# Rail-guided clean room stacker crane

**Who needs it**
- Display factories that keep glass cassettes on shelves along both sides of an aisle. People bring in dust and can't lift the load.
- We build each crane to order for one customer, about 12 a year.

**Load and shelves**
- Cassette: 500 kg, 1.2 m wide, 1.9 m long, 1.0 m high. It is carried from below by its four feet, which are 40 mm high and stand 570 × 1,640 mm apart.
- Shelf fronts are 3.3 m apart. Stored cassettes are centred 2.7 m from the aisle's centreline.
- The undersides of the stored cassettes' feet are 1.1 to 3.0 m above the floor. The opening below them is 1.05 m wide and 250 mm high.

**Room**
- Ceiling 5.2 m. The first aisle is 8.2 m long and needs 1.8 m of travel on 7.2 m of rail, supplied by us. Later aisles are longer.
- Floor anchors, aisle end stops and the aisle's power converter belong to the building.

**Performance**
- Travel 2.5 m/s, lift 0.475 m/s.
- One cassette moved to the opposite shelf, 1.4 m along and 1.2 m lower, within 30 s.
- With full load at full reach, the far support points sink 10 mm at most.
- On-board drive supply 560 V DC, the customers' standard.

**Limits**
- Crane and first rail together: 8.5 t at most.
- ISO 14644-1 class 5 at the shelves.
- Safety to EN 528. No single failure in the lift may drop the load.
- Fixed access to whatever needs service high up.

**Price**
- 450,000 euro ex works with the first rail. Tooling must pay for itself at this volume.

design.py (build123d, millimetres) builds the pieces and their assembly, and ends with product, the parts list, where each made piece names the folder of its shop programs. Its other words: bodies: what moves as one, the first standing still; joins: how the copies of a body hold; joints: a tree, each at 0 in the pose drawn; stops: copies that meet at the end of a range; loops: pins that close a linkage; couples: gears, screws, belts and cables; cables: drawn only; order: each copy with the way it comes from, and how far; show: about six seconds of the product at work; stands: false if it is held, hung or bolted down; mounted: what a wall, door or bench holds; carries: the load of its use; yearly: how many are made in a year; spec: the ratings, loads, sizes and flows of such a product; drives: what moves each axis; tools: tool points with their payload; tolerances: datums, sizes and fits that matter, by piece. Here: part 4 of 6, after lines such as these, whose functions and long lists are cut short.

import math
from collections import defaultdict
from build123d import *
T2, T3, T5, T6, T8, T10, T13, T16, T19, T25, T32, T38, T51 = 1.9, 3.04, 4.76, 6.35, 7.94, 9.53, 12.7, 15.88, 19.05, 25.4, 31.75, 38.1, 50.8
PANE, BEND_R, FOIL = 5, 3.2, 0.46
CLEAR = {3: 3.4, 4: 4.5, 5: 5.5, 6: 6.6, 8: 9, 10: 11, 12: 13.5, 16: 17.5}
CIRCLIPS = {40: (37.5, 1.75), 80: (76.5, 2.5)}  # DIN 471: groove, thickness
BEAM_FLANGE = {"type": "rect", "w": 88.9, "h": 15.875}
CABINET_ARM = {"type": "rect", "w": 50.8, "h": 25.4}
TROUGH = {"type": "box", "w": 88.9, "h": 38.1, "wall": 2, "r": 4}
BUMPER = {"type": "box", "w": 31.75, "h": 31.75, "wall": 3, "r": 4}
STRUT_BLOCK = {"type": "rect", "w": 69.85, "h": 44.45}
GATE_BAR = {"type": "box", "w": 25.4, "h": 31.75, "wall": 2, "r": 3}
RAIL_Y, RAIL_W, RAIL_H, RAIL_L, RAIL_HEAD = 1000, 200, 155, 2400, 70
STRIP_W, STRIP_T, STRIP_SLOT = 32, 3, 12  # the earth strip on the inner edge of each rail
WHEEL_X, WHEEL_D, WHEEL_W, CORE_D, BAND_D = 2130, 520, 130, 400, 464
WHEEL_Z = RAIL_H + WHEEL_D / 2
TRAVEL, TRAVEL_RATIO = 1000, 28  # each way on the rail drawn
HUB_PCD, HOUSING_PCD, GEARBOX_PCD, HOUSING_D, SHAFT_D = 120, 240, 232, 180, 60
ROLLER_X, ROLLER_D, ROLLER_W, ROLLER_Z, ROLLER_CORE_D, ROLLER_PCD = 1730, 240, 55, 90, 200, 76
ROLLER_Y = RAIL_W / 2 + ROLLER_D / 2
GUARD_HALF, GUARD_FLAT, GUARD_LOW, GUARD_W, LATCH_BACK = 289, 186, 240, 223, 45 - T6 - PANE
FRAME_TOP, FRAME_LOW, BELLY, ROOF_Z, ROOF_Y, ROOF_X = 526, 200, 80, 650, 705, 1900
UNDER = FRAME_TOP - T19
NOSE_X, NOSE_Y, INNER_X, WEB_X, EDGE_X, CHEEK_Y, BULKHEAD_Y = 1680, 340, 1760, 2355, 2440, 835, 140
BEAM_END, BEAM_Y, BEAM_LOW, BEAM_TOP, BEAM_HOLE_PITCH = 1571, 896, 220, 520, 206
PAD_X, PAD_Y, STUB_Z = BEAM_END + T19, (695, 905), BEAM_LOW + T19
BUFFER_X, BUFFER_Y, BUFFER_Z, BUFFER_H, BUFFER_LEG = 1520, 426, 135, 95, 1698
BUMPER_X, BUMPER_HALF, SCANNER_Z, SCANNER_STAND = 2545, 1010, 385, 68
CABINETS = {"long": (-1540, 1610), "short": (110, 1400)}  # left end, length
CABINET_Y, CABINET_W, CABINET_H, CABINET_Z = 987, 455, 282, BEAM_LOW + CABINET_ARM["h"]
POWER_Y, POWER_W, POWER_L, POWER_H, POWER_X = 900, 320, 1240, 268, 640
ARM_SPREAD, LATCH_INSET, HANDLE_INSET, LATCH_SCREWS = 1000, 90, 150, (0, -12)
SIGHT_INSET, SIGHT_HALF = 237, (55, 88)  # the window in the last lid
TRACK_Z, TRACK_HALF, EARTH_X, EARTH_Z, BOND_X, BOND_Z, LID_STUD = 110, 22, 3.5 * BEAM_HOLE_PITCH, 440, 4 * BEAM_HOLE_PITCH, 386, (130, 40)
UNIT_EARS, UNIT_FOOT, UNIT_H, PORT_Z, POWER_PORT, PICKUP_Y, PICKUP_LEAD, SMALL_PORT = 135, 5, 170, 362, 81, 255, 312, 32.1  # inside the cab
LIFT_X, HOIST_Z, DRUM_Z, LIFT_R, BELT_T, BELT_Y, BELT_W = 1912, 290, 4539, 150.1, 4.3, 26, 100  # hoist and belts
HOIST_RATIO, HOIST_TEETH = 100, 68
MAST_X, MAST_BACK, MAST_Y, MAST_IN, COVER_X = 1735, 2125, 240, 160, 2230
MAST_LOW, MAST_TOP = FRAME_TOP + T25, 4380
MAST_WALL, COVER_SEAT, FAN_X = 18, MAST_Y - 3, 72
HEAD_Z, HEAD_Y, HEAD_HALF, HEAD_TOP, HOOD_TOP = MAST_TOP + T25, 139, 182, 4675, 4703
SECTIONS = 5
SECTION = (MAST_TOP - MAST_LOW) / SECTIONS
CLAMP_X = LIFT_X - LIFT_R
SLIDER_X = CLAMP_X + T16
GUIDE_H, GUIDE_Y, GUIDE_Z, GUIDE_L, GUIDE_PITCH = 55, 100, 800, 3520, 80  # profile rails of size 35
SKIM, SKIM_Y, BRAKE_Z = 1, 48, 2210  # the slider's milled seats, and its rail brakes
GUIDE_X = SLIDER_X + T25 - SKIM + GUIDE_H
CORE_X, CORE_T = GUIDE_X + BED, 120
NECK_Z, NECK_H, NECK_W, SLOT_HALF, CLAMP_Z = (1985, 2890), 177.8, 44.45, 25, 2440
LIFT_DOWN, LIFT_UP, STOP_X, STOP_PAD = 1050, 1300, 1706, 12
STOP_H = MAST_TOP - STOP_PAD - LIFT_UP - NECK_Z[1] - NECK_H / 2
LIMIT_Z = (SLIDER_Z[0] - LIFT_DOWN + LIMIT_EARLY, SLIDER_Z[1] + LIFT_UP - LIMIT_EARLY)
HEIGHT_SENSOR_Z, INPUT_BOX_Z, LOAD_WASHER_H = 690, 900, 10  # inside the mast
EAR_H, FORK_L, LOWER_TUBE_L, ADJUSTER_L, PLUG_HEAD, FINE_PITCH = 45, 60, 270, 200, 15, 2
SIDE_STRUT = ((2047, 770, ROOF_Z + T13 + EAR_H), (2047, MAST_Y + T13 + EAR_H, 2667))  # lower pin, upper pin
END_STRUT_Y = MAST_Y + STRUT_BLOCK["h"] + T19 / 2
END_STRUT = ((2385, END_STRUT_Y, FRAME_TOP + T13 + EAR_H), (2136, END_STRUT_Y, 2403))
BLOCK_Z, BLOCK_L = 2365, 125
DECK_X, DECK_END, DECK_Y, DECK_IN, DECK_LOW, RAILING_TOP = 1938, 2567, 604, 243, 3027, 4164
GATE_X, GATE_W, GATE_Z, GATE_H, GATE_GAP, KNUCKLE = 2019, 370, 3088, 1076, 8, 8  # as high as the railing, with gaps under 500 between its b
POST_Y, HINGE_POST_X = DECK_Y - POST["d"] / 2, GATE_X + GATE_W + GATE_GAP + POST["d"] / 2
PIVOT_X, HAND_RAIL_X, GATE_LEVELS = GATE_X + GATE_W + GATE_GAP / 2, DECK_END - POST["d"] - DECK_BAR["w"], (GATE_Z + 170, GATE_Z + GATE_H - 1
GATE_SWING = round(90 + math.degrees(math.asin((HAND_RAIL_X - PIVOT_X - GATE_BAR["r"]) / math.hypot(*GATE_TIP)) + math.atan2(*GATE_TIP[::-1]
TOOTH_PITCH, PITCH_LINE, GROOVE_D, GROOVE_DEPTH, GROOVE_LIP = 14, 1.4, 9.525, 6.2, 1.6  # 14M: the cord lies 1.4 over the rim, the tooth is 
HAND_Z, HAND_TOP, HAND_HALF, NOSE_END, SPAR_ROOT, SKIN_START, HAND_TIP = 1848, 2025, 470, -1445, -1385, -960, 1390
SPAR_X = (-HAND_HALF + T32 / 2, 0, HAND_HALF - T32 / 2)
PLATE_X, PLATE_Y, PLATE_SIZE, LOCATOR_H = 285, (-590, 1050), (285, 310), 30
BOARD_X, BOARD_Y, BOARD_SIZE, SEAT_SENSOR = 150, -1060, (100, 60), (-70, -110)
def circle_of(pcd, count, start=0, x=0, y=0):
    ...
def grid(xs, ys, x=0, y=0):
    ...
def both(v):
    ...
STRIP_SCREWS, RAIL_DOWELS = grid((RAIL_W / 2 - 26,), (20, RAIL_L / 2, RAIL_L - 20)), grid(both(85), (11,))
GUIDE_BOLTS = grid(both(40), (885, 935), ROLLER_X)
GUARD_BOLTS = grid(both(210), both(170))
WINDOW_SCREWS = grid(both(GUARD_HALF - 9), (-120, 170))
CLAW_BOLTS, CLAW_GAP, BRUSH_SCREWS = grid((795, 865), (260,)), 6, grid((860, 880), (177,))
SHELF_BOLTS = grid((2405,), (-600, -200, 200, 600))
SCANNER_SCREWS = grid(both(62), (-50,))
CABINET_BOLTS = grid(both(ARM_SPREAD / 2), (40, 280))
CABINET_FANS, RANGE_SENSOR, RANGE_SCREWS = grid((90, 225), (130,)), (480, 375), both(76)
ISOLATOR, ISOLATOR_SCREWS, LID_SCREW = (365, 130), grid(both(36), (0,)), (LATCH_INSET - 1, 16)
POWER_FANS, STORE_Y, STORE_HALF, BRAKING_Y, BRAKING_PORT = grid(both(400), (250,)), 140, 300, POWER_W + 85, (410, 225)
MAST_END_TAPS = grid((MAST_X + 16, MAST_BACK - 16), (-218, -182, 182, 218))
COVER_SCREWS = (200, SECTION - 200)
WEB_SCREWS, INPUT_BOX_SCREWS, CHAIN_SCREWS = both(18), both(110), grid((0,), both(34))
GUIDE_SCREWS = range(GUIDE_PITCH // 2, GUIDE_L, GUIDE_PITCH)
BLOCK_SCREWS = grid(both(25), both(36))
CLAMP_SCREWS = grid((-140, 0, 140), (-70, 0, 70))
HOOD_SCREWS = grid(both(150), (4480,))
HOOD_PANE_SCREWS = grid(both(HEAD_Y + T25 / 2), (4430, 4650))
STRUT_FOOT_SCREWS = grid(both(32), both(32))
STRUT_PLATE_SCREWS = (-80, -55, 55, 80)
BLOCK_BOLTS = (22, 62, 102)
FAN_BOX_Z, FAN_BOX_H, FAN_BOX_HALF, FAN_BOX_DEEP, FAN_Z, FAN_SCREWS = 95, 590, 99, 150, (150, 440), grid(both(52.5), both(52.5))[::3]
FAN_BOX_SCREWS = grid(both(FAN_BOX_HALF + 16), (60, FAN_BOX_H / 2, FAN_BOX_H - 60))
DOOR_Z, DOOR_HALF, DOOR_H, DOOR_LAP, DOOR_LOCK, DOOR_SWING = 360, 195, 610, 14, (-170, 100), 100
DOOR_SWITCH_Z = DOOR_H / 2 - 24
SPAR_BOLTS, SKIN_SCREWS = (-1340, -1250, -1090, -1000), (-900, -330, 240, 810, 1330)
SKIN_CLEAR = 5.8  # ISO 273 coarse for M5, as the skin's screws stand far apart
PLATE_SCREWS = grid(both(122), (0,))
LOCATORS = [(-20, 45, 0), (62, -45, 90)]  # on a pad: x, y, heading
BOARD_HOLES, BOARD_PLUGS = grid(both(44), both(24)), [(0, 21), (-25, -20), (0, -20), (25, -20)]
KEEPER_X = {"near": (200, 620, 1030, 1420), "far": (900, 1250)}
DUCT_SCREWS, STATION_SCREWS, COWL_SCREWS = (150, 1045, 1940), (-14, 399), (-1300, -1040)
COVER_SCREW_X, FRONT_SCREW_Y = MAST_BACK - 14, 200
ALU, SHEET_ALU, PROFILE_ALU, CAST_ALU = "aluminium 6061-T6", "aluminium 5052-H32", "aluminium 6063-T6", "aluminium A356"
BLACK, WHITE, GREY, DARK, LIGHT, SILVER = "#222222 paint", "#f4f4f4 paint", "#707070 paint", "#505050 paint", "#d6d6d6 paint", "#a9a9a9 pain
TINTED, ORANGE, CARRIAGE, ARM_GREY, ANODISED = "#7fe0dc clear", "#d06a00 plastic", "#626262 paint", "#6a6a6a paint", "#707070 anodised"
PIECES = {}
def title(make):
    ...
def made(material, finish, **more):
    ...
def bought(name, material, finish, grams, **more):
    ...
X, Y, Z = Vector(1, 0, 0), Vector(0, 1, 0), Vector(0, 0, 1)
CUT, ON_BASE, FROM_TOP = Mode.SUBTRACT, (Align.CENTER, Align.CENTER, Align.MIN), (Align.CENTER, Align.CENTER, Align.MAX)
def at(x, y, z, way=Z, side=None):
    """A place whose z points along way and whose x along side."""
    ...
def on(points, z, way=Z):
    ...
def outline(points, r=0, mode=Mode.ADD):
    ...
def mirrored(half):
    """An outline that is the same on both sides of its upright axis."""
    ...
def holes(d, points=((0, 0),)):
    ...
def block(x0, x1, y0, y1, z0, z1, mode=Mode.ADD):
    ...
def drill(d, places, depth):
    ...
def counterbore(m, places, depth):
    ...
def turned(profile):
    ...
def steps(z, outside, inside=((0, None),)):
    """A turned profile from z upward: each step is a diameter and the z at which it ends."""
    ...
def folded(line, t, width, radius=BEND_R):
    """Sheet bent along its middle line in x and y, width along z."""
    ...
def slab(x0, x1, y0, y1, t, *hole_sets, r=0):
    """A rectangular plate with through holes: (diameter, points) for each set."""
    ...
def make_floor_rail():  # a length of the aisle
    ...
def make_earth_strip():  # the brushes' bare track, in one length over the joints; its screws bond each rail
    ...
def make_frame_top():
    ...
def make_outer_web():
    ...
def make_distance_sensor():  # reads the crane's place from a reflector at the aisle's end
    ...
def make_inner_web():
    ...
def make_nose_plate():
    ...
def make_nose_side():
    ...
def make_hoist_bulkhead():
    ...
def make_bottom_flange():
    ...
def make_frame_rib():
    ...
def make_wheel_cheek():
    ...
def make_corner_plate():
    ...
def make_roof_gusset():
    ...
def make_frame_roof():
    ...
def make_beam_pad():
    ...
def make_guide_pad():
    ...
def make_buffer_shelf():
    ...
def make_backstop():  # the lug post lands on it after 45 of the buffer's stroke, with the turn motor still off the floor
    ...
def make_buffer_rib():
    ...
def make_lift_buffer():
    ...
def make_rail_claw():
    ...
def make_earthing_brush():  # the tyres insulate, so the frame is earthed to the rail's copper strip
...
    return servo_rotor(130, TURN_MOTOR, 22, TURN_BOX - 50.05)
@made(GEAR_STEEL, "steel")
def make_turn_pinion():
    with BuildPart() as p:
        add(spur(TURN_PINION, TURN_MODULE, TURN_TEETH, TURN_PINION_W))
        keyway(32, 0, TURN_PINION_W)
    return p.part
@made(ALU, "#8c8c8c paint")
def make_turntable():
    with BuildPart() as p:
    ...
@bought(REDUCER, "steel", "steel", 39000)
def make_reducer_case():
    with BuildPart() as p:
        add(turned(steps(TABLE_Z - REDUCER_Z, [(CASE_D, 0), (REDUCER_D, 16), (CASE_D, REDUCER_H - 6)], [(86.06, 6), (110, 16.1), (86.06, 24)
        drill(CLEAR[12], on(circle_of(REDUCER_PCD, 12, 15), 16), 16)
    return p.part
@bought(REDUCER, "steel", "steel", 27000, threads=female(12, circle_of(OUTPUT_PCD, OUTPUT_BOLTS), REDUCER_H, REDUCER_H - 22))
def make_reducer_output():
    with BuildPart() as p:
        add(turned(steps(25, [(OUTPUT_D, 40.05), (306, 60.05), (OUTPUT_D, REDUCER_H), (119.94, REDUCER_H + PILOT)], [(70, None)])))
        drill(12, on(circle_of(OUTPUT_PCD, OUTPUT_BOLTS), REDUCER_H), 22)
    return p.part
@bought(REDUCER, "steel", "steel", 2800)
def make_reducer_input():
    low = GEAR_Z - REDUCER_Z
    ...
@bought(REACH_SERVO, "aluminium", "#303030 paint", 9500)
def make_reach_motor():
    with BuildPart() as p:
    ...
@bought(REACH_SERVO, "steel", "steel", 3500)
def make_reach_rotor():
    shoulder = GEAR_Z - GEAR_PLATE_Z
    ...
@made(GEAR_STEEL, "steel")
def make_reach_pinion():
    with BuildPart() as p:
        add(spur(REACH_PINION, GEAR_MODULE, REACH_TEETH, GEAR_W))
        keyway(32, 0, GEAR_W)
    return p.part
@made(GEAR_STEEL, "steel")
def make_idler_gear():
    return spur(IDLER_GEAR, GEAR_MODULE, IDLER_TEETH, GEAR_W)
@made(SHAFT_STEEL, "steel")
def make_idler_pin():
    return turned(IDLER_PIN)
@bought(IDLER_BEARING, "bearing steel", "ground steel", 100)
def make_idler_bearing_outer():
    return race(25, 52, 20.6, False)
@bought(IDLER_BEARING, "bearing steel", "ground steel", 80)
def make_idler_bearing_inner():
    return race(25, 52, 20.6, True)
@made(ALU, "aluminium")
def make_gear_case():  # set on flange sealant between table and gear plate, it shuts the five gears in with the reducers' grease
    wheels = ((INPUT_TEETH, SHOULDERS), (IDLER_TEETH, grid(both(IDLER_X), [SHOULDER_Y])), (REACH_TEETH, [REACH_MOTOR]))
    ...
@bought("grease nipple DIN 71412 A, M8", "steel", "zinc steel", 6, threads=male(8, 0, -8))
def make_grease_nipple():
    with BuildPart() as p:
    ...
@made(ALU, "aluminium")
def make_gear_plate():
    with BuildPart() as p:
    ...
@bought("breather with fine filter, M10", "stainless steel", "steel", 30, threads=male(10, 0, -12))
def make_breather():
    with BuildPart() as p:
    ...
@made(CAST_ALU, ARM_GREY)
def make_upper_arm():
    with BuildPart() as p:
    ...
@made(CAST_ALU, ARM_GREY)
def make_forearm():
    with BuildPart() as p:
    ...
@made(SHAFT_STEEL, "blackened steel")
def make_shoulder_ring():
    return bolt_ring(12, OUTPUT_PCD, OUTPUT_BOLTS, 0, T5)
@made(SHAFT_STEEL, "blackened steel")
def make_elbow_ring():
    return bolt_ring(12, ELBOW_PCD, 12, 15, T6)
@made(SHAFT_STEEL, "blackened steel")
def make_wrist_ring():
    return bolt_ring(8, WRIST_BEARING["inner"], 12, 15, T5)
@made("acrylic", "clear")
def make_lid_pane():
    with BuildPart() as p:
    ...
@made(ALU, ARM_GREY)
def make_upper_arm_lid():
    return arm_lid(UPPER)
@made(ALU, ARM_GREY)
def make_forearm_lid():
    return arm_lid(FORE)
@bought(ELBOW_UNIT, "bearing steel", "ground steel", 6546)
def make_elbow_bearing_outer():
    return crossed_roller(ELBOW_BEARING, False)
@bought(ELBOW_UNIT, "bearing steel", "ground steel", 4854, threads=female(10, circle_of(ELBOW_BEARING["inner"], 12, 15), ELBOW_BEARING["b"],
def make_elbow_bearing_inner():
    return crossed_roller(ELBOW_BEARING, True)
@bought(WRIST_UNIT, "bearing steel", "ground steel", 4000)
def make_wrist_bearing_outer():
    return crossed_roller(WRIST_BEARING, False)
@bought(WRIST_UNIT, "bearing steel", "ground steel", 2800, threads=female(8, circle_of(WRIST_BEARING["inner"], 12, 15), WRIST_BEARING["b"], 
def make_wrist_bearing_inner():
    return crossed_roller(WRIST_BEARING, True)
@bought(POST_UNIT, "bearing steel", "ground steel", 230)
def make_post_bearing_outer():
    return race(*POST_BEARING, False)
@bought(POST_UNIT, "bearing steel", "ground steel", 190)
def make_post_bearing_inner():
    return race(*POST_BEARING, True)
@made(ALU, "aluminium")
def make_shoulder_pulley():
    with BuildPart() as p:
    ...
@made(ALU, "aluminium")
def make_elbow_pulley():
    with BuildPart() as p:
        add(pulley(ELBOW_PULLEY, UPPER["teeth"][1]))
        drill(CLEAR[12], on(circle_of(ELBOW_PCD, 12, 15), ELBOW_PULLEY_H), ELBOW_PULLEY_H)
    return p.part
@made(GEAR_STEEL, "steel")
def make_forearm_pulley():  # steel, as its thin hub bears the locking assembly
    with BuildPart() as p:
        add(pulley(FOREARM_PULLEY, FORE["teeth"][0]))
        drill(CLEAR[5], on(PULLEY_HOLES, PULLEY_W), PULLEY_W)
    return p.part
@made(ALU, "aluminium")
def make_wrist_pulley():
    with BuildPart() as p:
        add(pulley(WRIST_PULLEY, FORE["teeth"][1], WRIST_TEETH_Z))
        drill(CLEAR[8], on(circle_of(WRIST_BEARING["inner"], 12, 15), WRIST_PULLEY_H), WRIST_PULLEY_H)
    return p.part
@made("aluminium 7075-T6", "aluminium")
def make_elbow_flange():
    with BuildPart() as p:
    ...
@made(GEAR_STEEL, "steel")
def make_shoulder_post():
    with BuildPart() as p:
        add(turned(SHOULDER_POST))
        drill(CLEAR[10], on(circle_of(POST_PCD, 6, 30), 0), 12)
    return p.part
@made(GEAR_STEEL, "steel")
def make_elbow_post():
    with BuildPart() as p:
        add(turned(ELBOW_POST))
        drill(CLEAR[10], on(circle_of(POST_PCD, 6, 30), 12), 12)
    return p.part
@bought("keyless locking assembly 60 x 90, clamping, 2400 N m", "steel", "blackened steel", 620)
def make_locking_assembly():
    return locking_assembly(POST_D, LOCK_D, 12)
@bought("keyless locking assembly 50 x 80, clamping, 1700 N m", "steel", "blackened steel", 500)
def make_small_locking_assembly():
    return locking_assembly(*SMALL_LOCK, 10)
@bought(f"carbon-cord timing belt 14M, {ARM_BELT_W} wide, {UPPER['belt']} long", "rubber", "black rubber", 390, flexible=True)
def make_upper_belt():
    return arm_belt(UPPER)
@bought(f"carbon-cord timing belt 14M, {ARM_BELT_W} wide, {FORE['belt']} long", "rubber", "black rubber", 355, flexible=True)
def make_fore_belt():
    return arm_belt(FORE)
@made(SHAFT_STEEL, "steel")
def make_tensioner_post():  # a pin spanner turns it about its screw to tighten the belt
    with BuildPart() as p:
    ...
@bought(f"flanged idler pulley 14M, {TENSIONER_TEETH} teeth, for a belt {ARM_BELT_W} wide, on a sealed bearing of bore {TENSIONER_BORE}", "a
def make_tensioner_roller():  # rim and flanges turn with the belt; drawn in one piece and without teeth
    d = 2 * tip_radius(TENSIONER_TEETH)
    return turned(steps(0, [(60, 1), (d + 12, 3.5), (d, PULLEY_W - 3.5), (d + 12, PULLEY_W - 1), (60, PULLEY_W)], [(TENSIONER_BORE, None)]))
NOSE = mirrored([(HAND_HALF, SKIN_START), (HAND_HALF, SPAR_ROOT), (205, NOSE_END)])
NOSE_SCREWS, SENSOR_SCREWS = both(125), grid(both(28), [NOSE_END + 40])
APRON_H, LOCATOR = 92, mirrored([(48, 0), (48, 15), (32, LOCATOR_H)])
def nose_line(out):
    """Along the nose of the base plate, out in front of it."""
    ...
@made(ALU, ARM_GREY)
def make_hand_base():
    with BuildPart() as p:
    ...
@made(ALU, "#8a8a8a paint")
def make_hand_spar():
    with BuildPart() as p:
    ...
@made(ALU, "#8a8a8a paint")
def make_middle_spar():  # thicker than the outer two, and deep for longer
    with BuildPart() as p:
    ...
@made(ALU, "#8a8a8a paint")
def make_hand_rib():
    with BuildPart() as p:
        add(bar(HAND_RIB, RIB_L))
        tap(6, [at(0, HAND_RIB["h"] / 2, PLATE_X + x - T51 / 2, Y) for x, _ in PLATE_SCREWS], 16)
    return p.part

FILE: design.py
def skin_holes():
    rows = [y for y0, y1 in ((-905, -780), (-405, -300), (-195, 230), (395, 850), (1250, 1350)) for y in range(y0, y1, 46)]
    field = [(s * (75 + 58 * k + 29 * (n % 2)), y) for n, y in enumerate(rows) for k in range(6) for s in (1, -1)]
    return field + [(s * (75 + 29 * (n % 2)), y + 46 * n) for y in PLATE_Y for n in range(-3, 4) for s in (1, -1)]


@made(SHEET_ALU, ARM_GREY)
def make_hand_skin():
    plates = [(x + a, y) for x, y in grid(both(PLATE_X), PLATE_Y) for a, _ in PLATE_SCREWS]
    edge = Wire.make_polygon(mirrored([(HAND_HALF, SKIN_START), (HAND_HALF, HAND_TIP)]))
    rounds = ((30, skin_holes()), (SKIN_CLEAR, grid(SPAR_X, SKIN_SCREWS)), (CLEAR[6], plates))
    with BuildPart() as p:
        extrude(Face(edge, [Wire.make_circle(d / 2, Plane((x, y, 0))) for d, points in rounds for x, y in points]), amount=T3, dir=Z)
    return p.part


@made(SHEET_ALU, WHITE)
def make_pad_plate():
    taps = [q for x, y, heading in LOCATORS for q in circle_of(36, 2, heading, x, y)]
    return slab(*both(PLATE_SIZE[0] / 2), *both(PLATE_SIZE[1] / 2), T8, (CLEAR[6], PLATE_SCREWS), (6, taps), (4, [SEAT_SENSOR]), r=10)


@made(SHEET_ALU, ARM_GREY)
def make_pad_shim():  # under the far pads, so that the cassette rides level on the bent hand
    return slab(*both(PLATE_SIZE[0] / 2 - 8), *both(PLATE_SIZE[1] / 2 - 60), T10, (CLEAR[6], PLATE_SCREWS), r=10)


@made("acetal (POM)", "#686868 plastic")
def make_locator():
    with BuildPart() as p:
        with BuildSketch(Plane.XZ):
            outline(LOCATOR)
        extrude(amount=26, both=True)
        counterbore(8, on(circle_of(36, 2), LOCATOR_H), LOCATOR_H)
    return p.part


@bought("flanged compression limiter for M6", "steel", "zinc steel", 7)
def make_locator_sleeve():  # the screw clamps through it, not through the plastic
    return turned(steps(0, [(8.9, LOCATOR_H - 8.6), (14, LOCATOR_H - 6.6)], [(CLEAR[6], None)]))


@bought("flat seating sensor 24 V, three wires", "PBT", "#404040 plastic", 60)
def make_seating_sensor():
    with BuildPart() as p:
        block(-14, 14, -12, 55, 0, 14)
        drill(CLEAR[4], on([(0, 0)], 14), 14)
    return p.part


@bought("laser shelf sensor 24 V 2 W", "ABS", "white plastic", 220)
def make_shelf_sensor():
    with BuildPart() as p:
        block(-38, 38, -35, 35, 0, 55)
        block(-20, 20, 28, 35, 10, 45, CUT)
        drill(CLEAR[5], on(grid(both(28), (0,)), 55), 55)
    return p.part


@made(SHEET_ALU, ARM_GREY)
def make_nose_apron():
    with BuildPart() as p:
        add(folded(nose_line(T2 / 2), T2, APRON_H))
        drill(CLEAR[5], [at(x, NOSE_END - T2, T32 / 2, -Y) for x in NOSE_SCREWS], T2)
    return p.part


@made(SHEET_ALU, "#b8b8b8 paint")
def make_cowl_front():
    return folded(nose_line(-T2 / 2), T2, HAND_TOP - HAND_Z - APRON_H + 10)


@made(SHEET_ALU, "#b8b8b8 paint")
def make_cowl_top():
    with BuildPart() as p:
        with BuildSketch():
            outline(NOSE, 3)
            holes(CLEAR[5], grid(SPAR_X[::2], COWL_SCREWS))
        extrude(amount=T3)
    return p.part


@made("FR4", "green plastic")
def make_sensor_board():
    return slab(*both(BOARD_SIZE[0] / 2), *both(BOARD_SIZE[1] / 2), 1.6, (3.2, BOARD_HOLES))


@bought("spacer sleeve 3.2 x 6 x 8", "PA6", "white plastic", 1)
def make_board_spacer():
    return turned(steps(0, [(6, 8)], [(3.2, None)]))

# =========================== Where each copy goes, and in which order ===========================
PLACES, BODIES = defaultdict(list), defaultdict(list)
JOINS, JOINTS, COUPLES, STOPS, LOOPS = [], [], [], [], []
ENDS = {"right": Rot(0, 0, 0), "left": Rot(0, 0, 180)}
SIDES, OVER, FAR = (1, -1), Rot(180, 0, 0), 700


def numbers(v):
    return [round(c, 4) for c in v]


def across(x, t=0, s=1):
    """For a plate drawn in y and z that lies from x to x + t; s = -1 turns it over to the other side."""
    return at(x + t * (s < 0), 0, 0, X * s, Y * s)


def along(y, t, s):
    """For a plate drawn in x and z that lies from y to y + t on side s."""
    return at(0, s * y + t * (s > 0), 0, -Y, X)


def level(z, t=0, s=1):
    """For a plate drawn in x and y that lies from z to z + t."""
    return at(0, 0, z + t * (s < 0), Z * s, X)

class Bench:
    """A group that is built aside. Places and ways are given in its own frame."""

    def __init__(self, name, body, frame=Location()):
        self.name, self.body, self.frame, self.steps = name, body, frame, []

    def aside(self, name, place=Location(), body=None):
        return Bench(f"{self.name} {name}", body or self.body, self.frame * place)

    def way(self, v):
        return numbers((self.frame * Pos(v)).position - self.frame.position)

    def copy(self, piece, place, body=None):
        name = piece if isinstance(piece, str) else title(piece)
        PLACES[name].append(self.frame * place)
        BODIES[body or self.body].append(f"{name}-{len(PLACES[name])}")
        return BODIES[body or self.body][-1]

    def step(self, names, way=Z, travel=FAR):
        if isinstance(way, str):
            how = {"in_place": way}
        elif isinstance(way, list):
            how = {"path": [self.way(move) for move in way]}
        else:
            how = {"from": self.way(way), "travel": travel}
        self.steps.append({"put": list(names), **(how if self.steps else {})})
        return names

    def put(self, make, place=Location(), way=Z, travel=FAR, body=None, **joins):
        name, = self.step([self.copy(make, place, body)], way, travel)
        for kind, others in joins.items():
            JOINS.extend([name, other, kind] for other in ([others] if isinstance(others, str) else others))
        return name

    def unit(self, parts, way=Z, travel=FAR):
        """The parts of one bought unit, each as (piece, place, body)."""
        return self.step([self.copy(*part) for part in parts], way, travel)

    def take(self, other, way=Z, travel=FAR):
        first = not self.steps
        self.steps.append({"group": other.name, "steps": other.steps})
        self.step(["@" + other.name], way, travel)
        if first:
            self.steps[-1] = {"put": ["@" + other.name]}

    def screws(self, m, length, places, body=None, kind="Screw", out=0, then=()):
        """They come along their axes from out away, and before that by the moves in then."""
        name, by_way = f"{kind} M{m}x{length}", defaultdict(list)
        PIECES[name] = {"bought": f"{'ISO4762' if kind == 'Screw' else 'ISO7380'} M{m}x{length}"}
        for place in places:
            by_way[tuple(numbers(Plane(place).z_dir))].append(self.copy(name, place, body))
        for way, names in by_way.items():
            self.step(names, [Vector(way) * max(out, length + m + 2), *then])

    def buttons(self, m, length, places):
        self.screws(m, length, places, kind="Button screw")

    def dowels(self, d, length, places, seat, body=None):
        name = f"Dowel {d}x{length}"
        PIECES[name] = {"bought": f"ISO2338 {d}x{length}"}
        pins = self.step([self.copy(name, place, body) for place in places], Plane(places[0]).z_dir, length + 30)
        JOINS.extend([pin, seat, "press"] for pin in pins)
        return pins

    def rivet_nuts(self, make, places, sheet):
        for place in places:
            self.put(make, place, Plane(place).z_dir, 20, crimp=sheet)

    def hinge(self, name, parent, place, axis=Z, moves=None, **more):
        JOINTS.append({"name": name, "type": "hinge", "on": parent, "moves": moves or name, "at": numbers((self.frame * place).position), "axis": self.way(axis), **more})
        return name


def last(make):
    return f"{title(make)}-{len(PLACES[title(make)])}"


def couple(follows, drive, ratio, follower, driver, **how):
    COUPLES.append({"follows": follows, "drive": drive, "ratio": ratio, "between": [follower, driver], **how})


def rail_under(place):
    x, y, _ = place.position
    return f"Floor rail-{5 - round(x / RAIL_L) if y > 0 else 2 + round(x / RAIL_L)}"


def lay_rail(name, frame):
    b = Bench(f"{name} rail", "floor", frame * at(-1.5 * RAIL_L, -RAIL_Y, 0, X))
    lengths = [b.put(make_floor_rail)]
    for z in (RAIL_L, 2 * RAIL_L):
        b.dowels(10, 40, on(RAIL_DOWELS, z - 20), lengths[-1])
        lengths.append(b.put(make_floor_rail, level(z)))
    b.put(make_earth_strip, way=Y, glue=lengths)
    b.buttons(4, 10, [at(x, RAIL_H + STRIP_T, z + k * RAIL_L, Y) for x, z in STRIP_SCREWS for k in range(3)])
    return b


def weld_frame(b, near):  # the seats are milled first, 80 or more from any seam; a ground mandrel holds the hoist's two in line while the frame is welded
    top = b.put(make_frame_top, level(UNDER))
    web = b.put(make_outer_web, across(WEB_X, T10, near), -Z, weld=top)
    walls = [b.put(make_hoist_bulkhead, along(BULKHEAD_Y, T25, s), -Z, weld=[top, web]) for s in SIDES]
    nose = b.put(make_nose_plate, across(NOSE_X), -X, weld=[top, *walls])
    flange = b.put(make_bottom_flange, level(FRAME_LOW), -Z, weld=web)
    for s in SIDES:
        side = b.put(make_nose_side, along(NOSE_Y - T10, T10, s), -Z, weld=[nose, top])
        inner = b.put(make_inner_web, across(INNER_X, T10, s), -Z, weld=[side, top])
        b.put(make_frame_rib, along(NOSE_Y, T10, s), X, weld=[web, top])
        cheek = b.put(make_wheel_cheek, along(CHEEK_Y, T25, s), Y * s, weld=[top, web, inner, flange])
        gussets = [b.put(make_roof_gusset, across(x, T10, s), weld=[top, cheek]) for x in (ROOF_X, WEB_X)]
        b.put(make_frame_roof, level(ROOF_Z - T13, T13, s), weld=[cheek, *gussets])
        b.put(make_corner_plate, across(EDGE_X, T19, s), X, weld=cheek)
        pad = b.put(make_beam_pad, across(PAD_X, T19, s), -X, weld=cheek)
        b.put(make_guide_pad, level(BEAM_LOW, T19, s), -Z, weld=cheek)
        rib = b.put(make_buffer_rib, along(BUFFER_Y - 41, T38, s), -X, weld=inner)
        shelf = b.put(make_buffer_shelf, level(BUFFER_Z - T13, T13, s), -X, weld=rib)
        b.put(make_backstop, Pos(BUFFER_X + 90, s * (BUFFER_Y + 24), BUFFER_Z), weld=shelf)


def fit_guard(frame, s):
    b = frame.aside(f"guard {s}", Pos(WHEEL_X, 0, WHEEL_Z))
    y = CHEEK_Y + T25
    back = b.put(make_guard_back, along(y, T2, s))
    band = b.put(make_guard_band, along(y + T2, GUARD_W, s), Y * s, weld=back)
    b.put(make_guard_rim, along(y + T2 + GUARD_W, T6, s), Y * s, weld=band)
    b.put(make_tread_window, along(y + T2, GUARD_W, s) * GUARD_SLOPE, glue=band)
    frame.take(b, Y * s)
    frame.screws(8, 20, [at(WHEEL_X + x, s * (y + T2), WHEEL_Z + z, Y * s) for x, z in GUARD_BOLTS])


def close_guard(b, s):
    hub, edge = Pos(WHEEL_X, 0, WHEEL_Z), CHEEK_Y + T25 + T2 + GUARD_W
    b.put(make_guard_window, hub * along(edge + T6, PANE, s), Y * s)
    b.buttons(5, 12, [hub * at(x, s * (edge + T6 + PANE), z, Y * s) for x, z in WINDOW_SCREWS])
    fit_latches(b, [hub * at(x, s * (edge - LATCH_BACK), z, Z if way == Y else X, Y * s) for x, z, way in GUARD_LATCHES], last(make_guard_band))


def fit_latches(b, places, sheet):
    spots = [place * Pos(u, 0, 0) for place in places for u in LATCH_SCREWS]
    b.rivet_nuts(make_small_rivet_nut, spots, sheet)
    for place in places:
        b.put(make_latch, place, Plane(place).z_dir, 20)
    b.buttons(4, 10, [spot * level(2) for spot in spots])


def fit_wheel(b, s):
    n = len(PLACES["Axle"]) + 1
    seat, out = at(WHEEL_X, s * CHEEK_Y, WHEEL_Z, Y * s, X), Y * s
    wheel, rotor = b.hinge(f"wheel {n}", "base", seat * Pos(0, 0, 70), Y), b.hinge(f"travel rotor {n}", "base", seat * Pos(0, 0, -TRAVEL_BOX), Y)
    inward = [-out * 110, -Z * 600]
    b.put(make_bearing_housing, seat, out)
    b.screws(16, 40, [seat * q for q in on(circle_of(HOUSING_PCD, 6), 45)])
    rings = []
    for z, way in zip(AXLE_BEARINGS, (inward, out)):
        if rings:
            b.put(make_axle_spacer, seat * Pos(0, 0, SPACER_Z), out, body=wheel)
        outer, inner = b.unit([(make_wheel_bearing_outer, seat * Pos(0, 0, z)), (make_wheel_bearing_inner, seat * Pos(0, 0, z), wheel)], way)
        JOINS.append([outer, f"Bearing housing-{n}", "press"])
        rings.append(inner)
    shaft = b.aside(f"axle {s}", seat, wheel)
    axle = shaft.put(make_axle, press=rings)
    shaft.put(make_axle_key, Pos(0, 0, AXLE_KEY_Z), X)
    b.take(shaft, out)
    b.put(make_axle_circlip, seat * Pos(0, 0, AXLE_BEARINGS[0] - CIRCLIPS[80][1]), inward, body=wheel)
    box = seat * OVER
    motor = box * Pos(0, 0, TRAVEL_BOX)
    drive = b.unit([(make_travel_gearbox, box), (make_travel_output, box, wheel), (make_travel_motor, motor), (make_travel_rotor, motor, rotor)], inward)
    *lower, top = sorted((box * q for q in on(circle_of(GEARBOX_PCD, 6, 30), 18)), key=lambda q: q.position.Z)
    b.screws(12, 40, lower, out=TRAVEL_BOX + TRAVEL_MOTOR + 40)
    b.screws(12, 40, [top], out=TRAVEL_BOX)
    rim = b.aside(f"tyre {s}", seat * Pos(0, 0, RAIL_Y - CHEEK_Y), wheel)
    core = rim.put(make_wheel)
    band, tyre = rim.unit([(make_tyre_band, Location()), (make_tyre, Location())])
    JOINS.append([band, core, "press"])
    b.take(rim, out)
    b.screws(12, 60, [seat * q for q in on(circle_of(HUB_PCD, 12), HUB_Z + 35)], wheel)
    if n == 1:  # the leading drive; the controller runs the other three in step with it
        couple(wheel, "travel", 360 / (math.pi * WHEEL_D), tyre, rail_under(rim.frame), friction=True)
    couple(rotor, wheel, TRAVEL_RATIO, drive[3], drive[1], unit=True)


def fit_hoist(b, end):
    middle = at(LIFT_X, 0, HOIST_Z, Y, X)
    box, far = middle * Pos(0, 0, HOIST_FACE), middle * OVER * Pos(0, 0, HOIST_FACE)
    motor = box * Pos(0, 0, HOIST_BOX)
    hoist, rotor = b.hinge(f"{end} hoist", "base", middle, Y), b.hinge(f"{end} hoist rotor", "base", motor, Y)
    drive = b.unit([(make_hoist_gearbox, box), (make_hoist_output, box, hoist), (make_hoist_motor, motor), (make_hoist_rotor, motor, rotor)], [Y * 33, -Z * 500])
    b.screws(12, 40, [box * q for q in on(circle_of(GEARBOX_PCD, 6, 30), 18)], out=HOIST_BOX + HOIST_MOTOR + 30)
    for place in (middle, middle * OVER):
        b.put(make_hoist_pulley, place, -Z, body=hoist)
    shaft = b.aside("hoist shaft", middle, hoist)
    spindle = shaft.put(make_hoist_shaft)
    shaft.put(make_hoist_key, Pos(0, 0, HOIST_KEY_Z), X)
    b.take(shaft, [-Y * 445, -Z * 400])
    _, insert = b.unit([(make_hoist_bearing_housing, far), (make_hoist_bearing_insert, far, hoist)], [-Y * 85, -Z * 500])
    JOINS.append([insert, spindle, "press"])
    b.screws(12, 40, [far * q for q in on(circle_of(GEARBOX_PCD, 6, 30), 18)], out=120)
    couple(rotor, hoist, HOIST_RATIO, drive[3], drive[1], unit=True)


def build_frame(end):
    b = Bench(f"{end} frame", "base", ENDS[end])
    face, near = WEB_X + T10, -1 if end == "right" else 1
    weld_frame(b, near)
    b.put(make_scanner_bracket, Pos(face, 0, SCANNER_Z), X, weld=last(make_outer_web))
    eye = at(WEB_X, near * RANGE_SENSOR[0], RANGE_SENSOR[1], X)
    b.put(make_distance_sensor, eye, [-X * 100, -Z * 600])
    b.screws(5, 16, [eye * q for q in on(grid(RANGE_SCREWS, (0,)), T10)])
    fit_hoist(b, end)
    for s in SIDES:
        fit_guard(b, s)
        fit_wheel(b, s)
        close_guard(b, s)
        b.put(make_lift_buffer, Pos(BUFFER_X, s * BUFFER_Y, BUFFER_Z))
        b.put(make_rail_claw, across(EDGE_X + T19, T10, s), X)
        b.put(make_earthing_brush, across(EDGE_X + T19, -16, s), -Z)
        b.screws(5, 16, [at(EDGE_X + T19 + T10, s * y, z, X) for y, z in BRUSH_SCREWS])
    b.screws(12, 25, [at(EDGE_X + T19 + T10, s * y, z, X) for s in SIDES for y, z in CLAW_BOLTS])
    fit_guides(sharing(b, end, "base", Location()), b.way(X)[0] * ROLLER_X)
    b.rivet_nuts(make_large_rivet_nut, [at(face + SCANNER_STAND, y, SCANNER_Z + z, X) for y, z in SCANNER_SCREWS], last(make_scanner_bracket))
    b.put(make_laser_scanner, Pos(face + SCANNER_STAND, 0, SCANNER_Z), X)
    b.screws(5, 16, [at(face + SCANNER_STAND + 6, y, SCANNER_Z + z, X) for y, z in SCANNER_SCREWS])
    bumper = b.aside("bumper")
    shelf = bumper.put(make_bumper_shelf, level(FRAME_LOW - T5))
    z = FRAME_LOW + BUMPER["h"] / 2
    tube = bumper.put(make_bumper_bar, at(BUMPER_X + BUMPER["w"] / 2, BUMPER_HALF, z, -Y), weld=shelf)
    bumper.put(make_safety_edge, at(BUMPER_X + BUMPER["w"], BUMPER_HALF, z, -Y), X, glue=tube)
    b.take(bumper, -Z)
    b.screws(8, 16, on(SHELF_BOLTS, FRAME_LOW - T5, -Z))
    return b


def fit_guides(crane, x):
    b = crane.aside(f"guide {x}", Pos(x, -RAIL_Y, 0), "base")
    b.put(make_guide_gusset, at(-T10 / 2, 0, BEAM_LOW, X), weld=b.put(make_guide_bracket, level(BRACKET_Z)))
    for s in SIDES:
        roller = b.hinge(f"guide roller {len(PLACES['Roller pin']) + 1}", "base", Pos(0, s * ROLLER_Y, ROLLER_Z + 20))
        r = b.aside(f"roller {s}", Pos(0, s * ROLLER_Y, ROLLER_Z), roller)
        pin = b.put(make_roller_pin, Pos(0, s * ROLLER_Y, ROLLER_Z), -Z)
        b.screws(8, 30, on(circle_of(ROLLER_PCD, 6, 0, 0, s * ROLLER_Y), BEAM_LOW - 8.6))
        core = r.put(make_guide_roller)
        r.put(make_roller_tyre, glue=core)
        outer, inner = r.unit([(make_roller_bearing_outer, Pos(0, 0, 8)), (make_roller_bearing_inner, Pos(0, 0, 8), "base")], -Z)
        JOINS.extend([[outer, core, "press"], [inner, pin, "press"]])
        b.take(r, -Z)
        b.put(make_pin_circlip, Pos(0, s * ROLLER_Y, ROLLER_Z + 8 - CIRCLIPS[40][1]), -Z)
    crane.take(b, -Z)
    crane.screws(16, 40, [at(math.copysign(a, x), -y, STUB_Z) for a, y in GUIDE_BOLTS], "base")


def build_beam(name, frame, arm, arm_places):
    b = Bench(f"{name} beam", "base", frame)
    y, t = BEAM_Y - BEAM_FLANGE["w"] / 2, BEAM_FLANGE["h"]
    low = b.put(make_beam_flange, at(-BEAM_END, y, BEAM_LOW + t / 2, X))
    webs = [b.put(make_beam_web, at(0, BEAM_Y - T10 * (s < 0), 0, -Y * s, X * s), weld=low) for s in SIDES]
    JOINS.append([*webs, "weld"])
    top = b.put(make_beam_flange, at(-BEAM_END, y, BEAM_TOP - t / 2, X), weld=webs)
    for s, web in zip(SIDES, webs):
        b.put(make_beam_end, across(s * BEAM_END - T19 * (s < 0)), X * s, weld=[low, top, web])
        b.put(make_earth_stud, at(s * BOND_X, BEAM_Y - T10, BOND_Z, -Y), -Y, weld=web)
    b.put(make_beam_gusset, along(y - T10 / 2, T10, 1), weld=top)
    for x in arm_places:
        b.put(arm, at(x, BEAM_Y, BEAM_LOW + CABINET_ARM["h"] / 2, Y), Y, weld=low)
    if name == "near":
        b.put(make_cable_trough, at(30 - BEAM_END, BEAM_Y + TROUGH["w"] / 2, BEAM_TOP - TROUGH["h"] / 2, X), Y, weld=top)
    for x in (s * place for s in SIDES for place in KEEPER_X[name]):
        if name == "near":
            b.put(make_cable_keeper, Pos(x, 0, 0) * along(BEAM_Y - BEAM_FLANGE["w"], T3, 1), -Y, weld=[low, top])
        else:
            b.put(make_cable_cleat, Pos(x, BEAM_Y - 25, BEAM_TOP - t), -Y, weld=top)
    return b


def fit_cabinet(crane, size, tray_piece, back, front, chassis, lid_piece):
    left, length = CABINETS[size]
    home = Pos(left + length / 2, -CABINET_Y, CABINET_Z) * Rot(0, 0, 180)
    b = crane.aside(f"{size} cabinet", home)
    body = b.put(tray_piece, at(0, T2, 0, Y, -X))
    walls = [b.put(back, at(0, T2, 0, -Y, X), -Y, weld=body), b.put(front, at(0, CABINET_W - T2, 0, Y, -X), Y, weld=body)]
    middle = left + length / 2
    earth = middle - math.copysign(EARTH_X, middle)
    for x in cable_ports(middle):
        b.put(make_port_grommet, at(middle - x, T2, PORT_Z - CABINET_Z, Y), Y, 30, press=walls[0])
    b.put(chassis, level(T2))
    b.put(make_earth_stud, at(earth, T2, EARTH_Z - CABINET_Z, Y), weld=walls[0])
    rail = b.put(make_lid_rail, level(CABINET_H - T5), weld=walls)
    for x in latch_places(length):
        b.put(make_lid_tab, Pos(x, 0, CABINET_H - T5), weld=walls[0])
    if size == "long":
        switch = at(length / 2 - T2, *ISOLATOR, X)
        b.put(make_isolator, switch)
        b.put(make_isolator_handle, switch * level(T2), X)
        b.buttons(5, 16, [switch * q for q in on(ISOLATOR_SCREWS, T2 + 4)])
    fans = [at(length / 2 - T2, y, z, -X) for y, z in CABINET_FANS]
    b.unit([(make_filter_fan, q) for q in fans])
    b.buttons(4, 10, [q * hole for q in fans for hole in on(FAN_SCREWS, -T2, -Z)])
    for unit, x in SWITCHGEAR[size]:
        b.put(unit, Pos(x, CABINET_W / 2, T2 + T8), [-X * 50, Z * FAR] if unit is make_contactor_unit else Z)
    b.screws(5, 12, on(grid([x for _, x in SWITCHGEAR[size]], both(UNIT_EARS), 0, CABINET_W / 2), T2 + T8 + UNIT_FOOT))
    crane.take(b, -Y)
    crane.screws(8, 25, [home * q for q in on(CABINET_BOLTS, T2 + T8)])
    for s, x in zip(SIDES, (1, 1 - length / 2)):
        top = crane.aside(f"{size} lid {s}", home)
        sight = size == "short" and s < 0
        cover = top.put(make_sight_lid if sight else lid_piece, at(x, 0, CABINET_H, X, Y), rests=[body, rail])
        if sight:
            top.put(make_sight_pane, Pos(x + SIGHT_INSET, CABINET_W / 2, CABINET_H - PANE), -Z, glue=cover)
        top.put(make_earth_stud, at(earth + LID_STUD[0] * s, LID_STUD[1], CABINET_H, -Z), -Z, weld=cover)
        for inset in (HANDLE_INSET, length / 2 - 2 - HANDLE_INSET):
            top.put(make_lid_pull, at(x + inset, CABINET_W / 2, CABINET_H + T2, Z, Y), Z, 60, snap=cover)
        crane.take(top)
    crane.screws(6, 16, [home * Pos(x, LID_SCREW[1], CABINET_H + T2) for x in latch_places(length)])
    fit_latches(crane, [home * at(x, CABINET_W, CABINET_H + T2 - 45, Y, Z) for x in latch_places(length)], walls[1])


def fit_power_box(crane, s):
    home = Pos(s * POWER_X, POWER_Y, CABINET_Z)
    b = crane.aside(f"power box {s}", home)
    body = b.put(make_power_tray, at(0, T2, 0, Y, -X))
    back = b.put(make_power_back, at(0, T2 * (s > 0), 0, -Y * s, X * s), -Y, weld=body)
    front = b.put(make_power_front, at(0, POWER_W, 0, -Y, X), Y, weld=body)
    b.put(make_earth_stud, at(s * POWER_PORT, T2, EARTH_Z - CABINET_Z, Y), weld=back)
    b.put(make_port_grommet, at(s * POWER_PORT, T2, PORT_Z - CABINET_Z, Y), Y, 30, press=back)
    b.put(make_pickup_regulator, at(0, PICKUP_Y, T2, Z, Y))
    b.put(make_power_pickup, Pos(0, PICKUP_Y, 0), -Z)
    b.screws(5, 16, on(grid(both(UNIT_EARS), [PICKUP_Y]), T2 + UNIT_FOOT))
    b.put(make_small_grommet, Pos(-PICKUP_LEAD, PICKUP_Y, T2), press=body)
    b.put(make_small_grommet, at(BRAKING_PORT[0], POWER_W, BRAKING_PORT[1], Y), Y, press=front)
    ears, tabs = grid(both(STORE_HALF + 15), [STORE_Y]), both(POWER_L / 2 - LID_SCREW[0])
    b.rivet_nuts(make_large_rivet_nut, on(ears, T2), body)
    b.put(make_energy_store, Pos(0, STORE_Y, T2))
    b.screws(5, 16, on(ears, T2 + UNIT_FOOT))
    b.unit([(make_filter_fan, q) for q in on(POWER_FANS, T2)])
    b.buttons(4, 10, [q * hole for q in on(POWER_FANS, T2) for hole in on(FAN_SCREWS, -T2, -Z)])
    for x in tabs:
        b.put(make_lid_tab, Pos(x, 0, POWER_H - T5), weld=back)
    crane.take(b)
    crane.screws(8, 20, [home * q for q in on(CABINET_BOLTS, T2)])
    crane.put(make_braking_unit, home * Pos(0, BRAKING_Y, 0))
    crane.screws(8, 20, [home * Pos(x, BRAKING_Y, 3) for x in both(ARM_SPREAD / 2)])
    top = crane.aside(f"power lid {s}", home)
    cover = top.put(make_power_lid, at(-POWER_L / 2, 0, POWER_H, X, Y), rests=body)
    top.put(make_earth_stud, at(s * POWER_PORT + LID_STUD[0], LID_STUD[1], POWER_H, -Z), -Z, weld=cover)
    crane.take(top)
    crane.screws(6, 16, [home * Pos(x, LID_SCREW[1], POWER_H + T2) for x in tabs])
    fit_latches(crane, [home * at(a, POWER_W, POWER_H + T2 - 45, Y, Z) for a in both(POWER_L / 2 - LATCH_INSET)], front)


def build_head(mast, end):
    b = mast.aside("head")
    plate = b.put(make_head_plate, level(MAST_TOP))
    for s in SIDES:
        b.put(make_head_cheek, Pos(LIFT_X, 0, 0) * along(HEAD_Y, T25, s), weld=plate)
    stop = b.put(make_lift_stop, at(STOP_X, 0, MAST_TOP, X, -Y), -Z, weld=plate)
    b.put(make_stop_pad, Pos(STOP_X, 0, MAST_TOP - STOP_H - STOP_PAD), -Z, glue=stop)
    middle = at(LIFT_X, 0, DRUM_Z, Y, Z)
    d = b.aside("drum", middle, b.hinge(f"{end} drum", "base", middle, Y))
    drum, rings = d.put(make_head_drum), []
    for s in SIDES:
        place = level(s * (DRUM_HALF - 22), 0, s)
        outer, inner = d.unit([(make_drum_bearing_outer, place), (make_drum_bearing_inner, place, "base")], Z * s)
        JOINS.append([outer, drum, "press"])
        d.put(make_drum_flange, level(s * DRUM_HALF, 0, s), Z * s)
        d.buttons(5, 12, on(DRUM_SCREWS, s * (DRUM_HALF + T3), Z * s))
        d.put(make_drum_spacer, level(s * DRUM_HALF, 0, s), Z * s, body="base")
    b.take(d)
    b.put(make_drum_axle, middle, Y)
    for make, z in ((make_load_washer, HEAD_TOP), (make_tension_screw, HEAD_TOP + LOAD_WASHER_H)):
        b.unit([(make, q) for q in on(grid([LIFT_X], both(HEAD_Y + T25 / 2)), z)])
    return b


def build_mast(end):
    b = Bench(f"{end} mast", "base", ENDS[end])
    mast = b.put(make_mast, level(MAST_LOW))
    foot = b.aside("foot")
    plate = foot.put(make_mast_foot, level(FRAME_TOP))
    stop = foot.put(make_lift_stop, at(STOP_X, 0, MAST_LOW, X, Y), weld=plate)
    foot.put(make_stop_pad, Pos(STOP_X, 0, MAST_LOW + STOP_H), glue=stop)
    b.take(foot, -Z)
    b.screws(16, 45, on(MAST_END_TAPS, FRAME_TOP + 16.6, -Z))
    for y in both(GUIDE_Y):
        b.put(make_rail_bed, at(GUIDE_X, y, GUIDE_Z, -X, -Y), -X, glue=mast)
        b.put(make_lift_rail, at(GUIDE_X, y, GUIDE_Z, -X, -Y), -X)
    b.screws(8, 35, [at(GUIDE_X - 17, y, GUIDE_Z + z, -X) for y, z in grid(both(GUIDE_Y), GUIDE_SCREWS)])
    sensors = [(make_height_sensor, HEIGHT_SENSOR_Z)] + [(make_limit_sensor, z) for z in LIMIT_Z]
    b.unit([(make, at(CORE_X, 0, z, -X)) for make, z in sensors], -X)
    b.screws(5, 16, [at(CORE_X - 4, y, z, -X) for _, z in sensors for y in WEB_SCREWS])
    b.put(make_input_box, at(CORE_X + CORE_T, 0, INPUT_BOX_Z, X), X)
    b.screws(5, 12, [at(CORE_X + CORE_T + 4, y, INPUT_BOX_Z + z, X) for y, z in zip(WEB_SCREWS, INPUT_BOX_SCREWS)])
    slider = b.aside("slider", body="carriage")
    plate = slider.put(make_slider, across(SLIDER_X))
    for z in NECK_Z:
        neck = slider.put(make_slider_neck, at(SLIDER_X, 0, z, -X, -Y), -X, weld=plate)
    runners = grid(both(GUIDE_Y), (*NECK_Z, BRAKE_Z))
    slider.unit([(make_rail_brake if z == BRAKE_Z else make_lift_block, at(GUIDE_X, y, z, -X, -Y)) for y, z in runners], X)
    slider.screws(8, 35, [at(SLIDER_X, y + u, z + v, -X) for y, z in runners for u, v in BLOCK_SCREWS])
    b.take(slider, Z, 2600)
    b.take(build_head(b, end))
    b.screws(16, 45, on(MAST_END_TAPS, HEAD_Z - 16.6))
    STOPS.append({"joint": "lift", "at": LIFT_UP, "between": [neck, last(make_stop_pad)]})
    return b


def fit_belts(b, end, n):
    belts = [b.put(make_lift_belt, at(LIFT_X, s * BELT_Y, HOIST_Z, Y * s, Z), "threaded") for s in SIDES]
    clamp = b.put(make_clamp_plate, at(CLAMP_X - BELT_T - T10, 0, CLAMP_Z, X), -X, body="carriage")
    b.screws(8, 50, [at(CLAMP_X - BELT_T - T10, y, CLAMP_Z + z, -X) for y, z in CLAMP_SCREWS], "carriage", out=250)
    pulley_copy = f"Hoist pulley-{2 * n - 1}"
    couple(f"{end} hoist", "lift", 360 / (HOIST_TEETH * TOOTH_PITCH), pulley_copy, clamp, belt=belts[0])
    couple(f"{end} drum", f"{end} hoist", 1, f"Head drum-{n}", pulley_copy, belt=belts[0])


def fit_fan_box(b, end):
    z = MAST_LOW + SECTION + FAN_BOX_Z
    box = b.aside("fan box", Pos(COVER_X, 0, 0) * level(z, FAN_BOX_H, 1 if end == "right" else -1))
    shell = box.put(make_fan_box)
    for height, way in ((-T2, -Z), (FAN_BOX_H, Z)):
        box.put(make_fan_box_end, level(height), way, weld=shell)
    box.unit([(make_filter_fan, at(FAN_X, FAN_BOX_HALF - T2 / 2, height, -Y)) for height in FAN_Z], -X)
    box.buttons(4, 10, [at(FAN_X + u, FAN_BOX_HALF + T2 / 2, height + v, Y) for height in FAN_Z for u, v in FAN_SCREWS])
    box.put(make_fan_box_pane, across(FAN_BOX_DEEP + T2 / 2), X, glue=shell)
    b.rivet_nuts(make_small_rivet_nut, [at(COVER_X, y, z + v, X) for y, v in FAN_BOX_SCREWS], last(make_fan_cover))
    b.take(box, X)
    b.buttons(4, 10, [at(COVER_X + T2, y, z + v, X) for y, v in FAN_BOX_SCREWS])


def fit_door(mast, end):
    b = mast.aside("door cover")
    cover = b.put(make_door_cover, level(MAST_LOW))
    home, name = at(COVER_X, 0, MAST_LOW + DOOR_Z, X), f"{end} door"
    pivots = [home * at(DOOR_HALF + 1, z, T3 + KNUCKLE, Y, -X) for z in both(DOOR_H / 2 - 80)]
    door = b.aside("door", home, b.hinge(name, "base", pivots[0], range=[0, DOOR_SWING], after={f"{end} lock": 90}, holds_by="hand"))
    rim = door.put(make_door_frame)
    door.put(make_door_handle, at(12 - DOOR_HALF, 0, T3, X, Y), weld=rim)
    seat = at(*DOOR_LOCK, T3, Z, -X)
    lock, insert = door.unit([(make_door_lock, seat), (make_lock_insert, seat, f"{end} lock")])
    door.put(make_barrel_nut, at(*DOOR_LOCK, 0, -Z, Y), -Z)
    cam = door.hinge(f"{end} lock", name, seat * level(-8), range=[0, 90], holds_by=[lock, insert])
    b.take(door, X)
    b.put(make_door_cam, home * seat, -X, body=cam)
    b.screws(4, 10, [home * seat * at(0, 0, -21, -Z)], cam, "Button screw")
    for pivot in pivots:
        fixed, leaf = b.unit([(make_door_hinge, pivot), (make_door_hinge_leaf, pivot, name)], X)
        JOINS.extend([[fixed, cover, "weld"], [leaf, rim, "weld"]])
    b.put(make_door_pane, home * level(-PANE), -X, body=name, glue=rim)
    switch = home * at(0, DOOR_SWITCH_Z, -T2, -Z, -Y)
    b.put(make_switch_plate, switch, -X, weld=cover)
    b.put(make_guard_switch, switch, -X)
    mast.take(b, X)


def fit_covers(b, end):
    levels = [MAST_LOW + k * SECTION for k in range(SECTIONS)]
    fronts = [(make_front_cover, across(MAST_X - T2, T2, s) * Pos(0, z)) for s in SIDES for z in levels]
    window = b.aside("window", fronts.pop(SECTIONS + 1)[1])
    window.put(make_cover_pane, level(-2), -Z, glue=window.put(make_window_cover))
    for s, some in zip(SIDES, (fronts[:SECTIONS], fronts[SECTIONS:])):
        b.unit(some, Y * s, 300)
    b.take(window, [-X * 4, -Y * FAR])
    spots = [(s, z + v) for s in SIDES for z in levels for v in COVER_SCREWS]
    b.buttons(5, 12, [at(MAST_X - T2, s * FRONT_SCREW_Y, z, -X) for s, z in spots])
    fit_door(b, end)
    b.unit([(make, level(z)) for make, z in zip([make_fan_cover] + [make_outer_cover] * 3, levels[1:])], X)
    b.buttons(5, 12, [at(COVER_SCREW_X, s * (COVER_SEAT + T2), z, Y * s) for s, z in spots])
    fit_fan_box(b, end)
    b.put(make_head_hood, across(LIFT_X - HEAD_HALF))
    b.buttons(5, 12, [at(LIFT_X + x, s * (HEAD_Y + T25 + T2), z, Y * s) for s in SIDES for x, z in HOOD_SCREWS])
    for s, pane in zip(SIDES, (make_outer_hood_pane if end == "right" else make_inner_hood_pane, make_inner_hood_pane)):
        place = across(LIFT_X + s * HEAD_HALF, 0, s)
        b.put(pane, place, X * s)
        b.buttons(5, 12, [place * q for q in on(HOOD_PANE_SCREWS, PANE)])

def fit_strut(b, name, pins, s, axis, tube):
    low, high = (Vector(x, s * y, z) for x, y, z in pins)
    length, home = (high - low).length, at(*low, (high - low).normalized(), axis)
    foot = b.aside(f"{name} foot", Pos(low))
    plate = foot.put(make_strut_foot, level(-EAR_H - T13))
    foot.put(make_strut_ear, at(*(axis * (-T19 / 2)), axis, Z.cross(axis)), weld=plate)
    b.take(foot)
    b.screws(10, 25, [Pos(low) * q for q in on(STRUT_FOOT_SCREWS, -EAR_H)])
    strut, halves = b.aside(name, home), []
    for half, place, piece, reach in (("lower", Location(), make_lower_strut_tube, FORK_L + LOWER_TUBE_L), ("upper", Pos(0, 0, length) * OVER, tube, length - UPPER_TUBE_Z)):
        h = strut.aside(half, place)
        pipe = h.put(piece, level(FORK_L), weld=h.put(make_strut_fork))
        h.put(make_coarse_plug if half == "lower" else make_fine_plug, level(reach, PLUG_HEAD, -1), weld=pipe)
        halves.append((h, place * level(reach + PLUG_HEAD), -Plane(place).z_dir))
    strut.put(make_strut_stud, level(UPPER_TUBE_Z - ADJUSTER_L / 2))
    for (h, seat, way), nut in zip(halves, (make_coarse_nut, make_fine_nut)):
        strut.put(nut, seat, way)
        strut.take(h, way)
    outward = Plane(home).y_dir
    b.take(strut, outward if outward.Z > 0 else -outward)
    b.screws(16, 50, [home * at(T51 / 2, 0, z, X) for z in (0, length)])


def fit_struts(b):
    for s in SIDES:
        x, y, z = SIDE_STRUT[1]
        top = b.aside(f"strut plate {s}", at(x, s * MAST_Y, z, Y * s))
        top.put(make_strut_ear, at(-T19 / 2, 0, T13 + EAR_H, X), weld=top.put(make_strut_plate))
        b.take(top, Y * s, 150)
        b.screws(12, 30, [at(x, s * (MAST_Y + T13), z + v, Y * s) for v in STRUT_PLATE_SCREWS])
        b.put(make_strut_block, Pos(x, s * (MAST_Y + STRUT_BLOCK["h"] / 2), BLOCK_Z), Y * s, 150)
        b.put(make_strut_horn, Pos(x, 0, BLOCK_Z) * along(MAST_Y + STRUT_BLOCK["h"], T19, s), Y * s, 150)
        b.screws(12, 80, [at(x, s * (END_STRUT_Y + T19 / 2), BLOCK_Z + v, Y * s) for v in BLOCK_BOLTS])
        fit_strut(b, f"end strut {s}", END_STRUT, s, Y * s, make_end_strut_tube)
        fit_strut(b, f"side strut {s}", SIDE_STRUT, s, X, make_side_strut_tube)


def fit_gate(b, name, s, hinge_post, stop_post, rail):
    """It opens inward, past square, until it meets the hand rail; its spring hinges shut it against the inner post."""
    pivot = lambda z: at(PIVOT_X, s * (DECK_Y - GATE_BAR["h"] - KNUCKLE), z, Z * s, -X)
    w, y = GATE_BAR["w"], s * POST_Y
    gate = b.aside(name, body=b.hinge(name, "base", pivot(GATE_LEVELS[0]), Z * s, range=[0, GATE_SWING], holds_by="hand"))
    free_stile = gate.put(make_gate_stile, Pos(GATE_X + w / 2, y, GATE_Z))
    bars = [gate.put(make_gate_bar, at(GATE_X + w, y, GATE_Z + v, X, Z), X, weld=free_stile) for v in (w / 2, GATE_H / 2, GATE_H - w / 2)]
    hinge_stile = gate.put(make_gate_stile, Pos(GATE_X + GATE_W - w / 2, y, GATE_Z), X, weld=bars)
    b.take(gate, Y * s)
    for z in GATE_LEVELS:
        fixed, leaf = b.unit([(make_gate_hinge, pivot(z)), (make_gate_hinge_leaf, pivot(z), name)], [-Y * s * 40, Z * 1100])
        JOINS.extend([[fixed, hinge_post, "weld"], [leaf, hinge_stile, "weld"]])
        b.put(make_gate_stop, at(PIVOT_X, s * DECK_Y, z, Y * s), Y * s, weld=hinge_post)
        shut = b.put(make_switch_plate, at(GATE_X + w / 2, s * DECK_Y, z, Y * s), Y * s, weld=stop_post)
    b.put(make_guard_switch, at(GATE_X + w / 2, s * DECK_Y, GATE_LEVELS[0], Y * s), Y * s)
    STOPS.extend([{"joint": name, "at": 0, "between": [free_stile, shut]}, {"joint": name, "at": GATE_SWING, "between": [free_stile, rail]}])
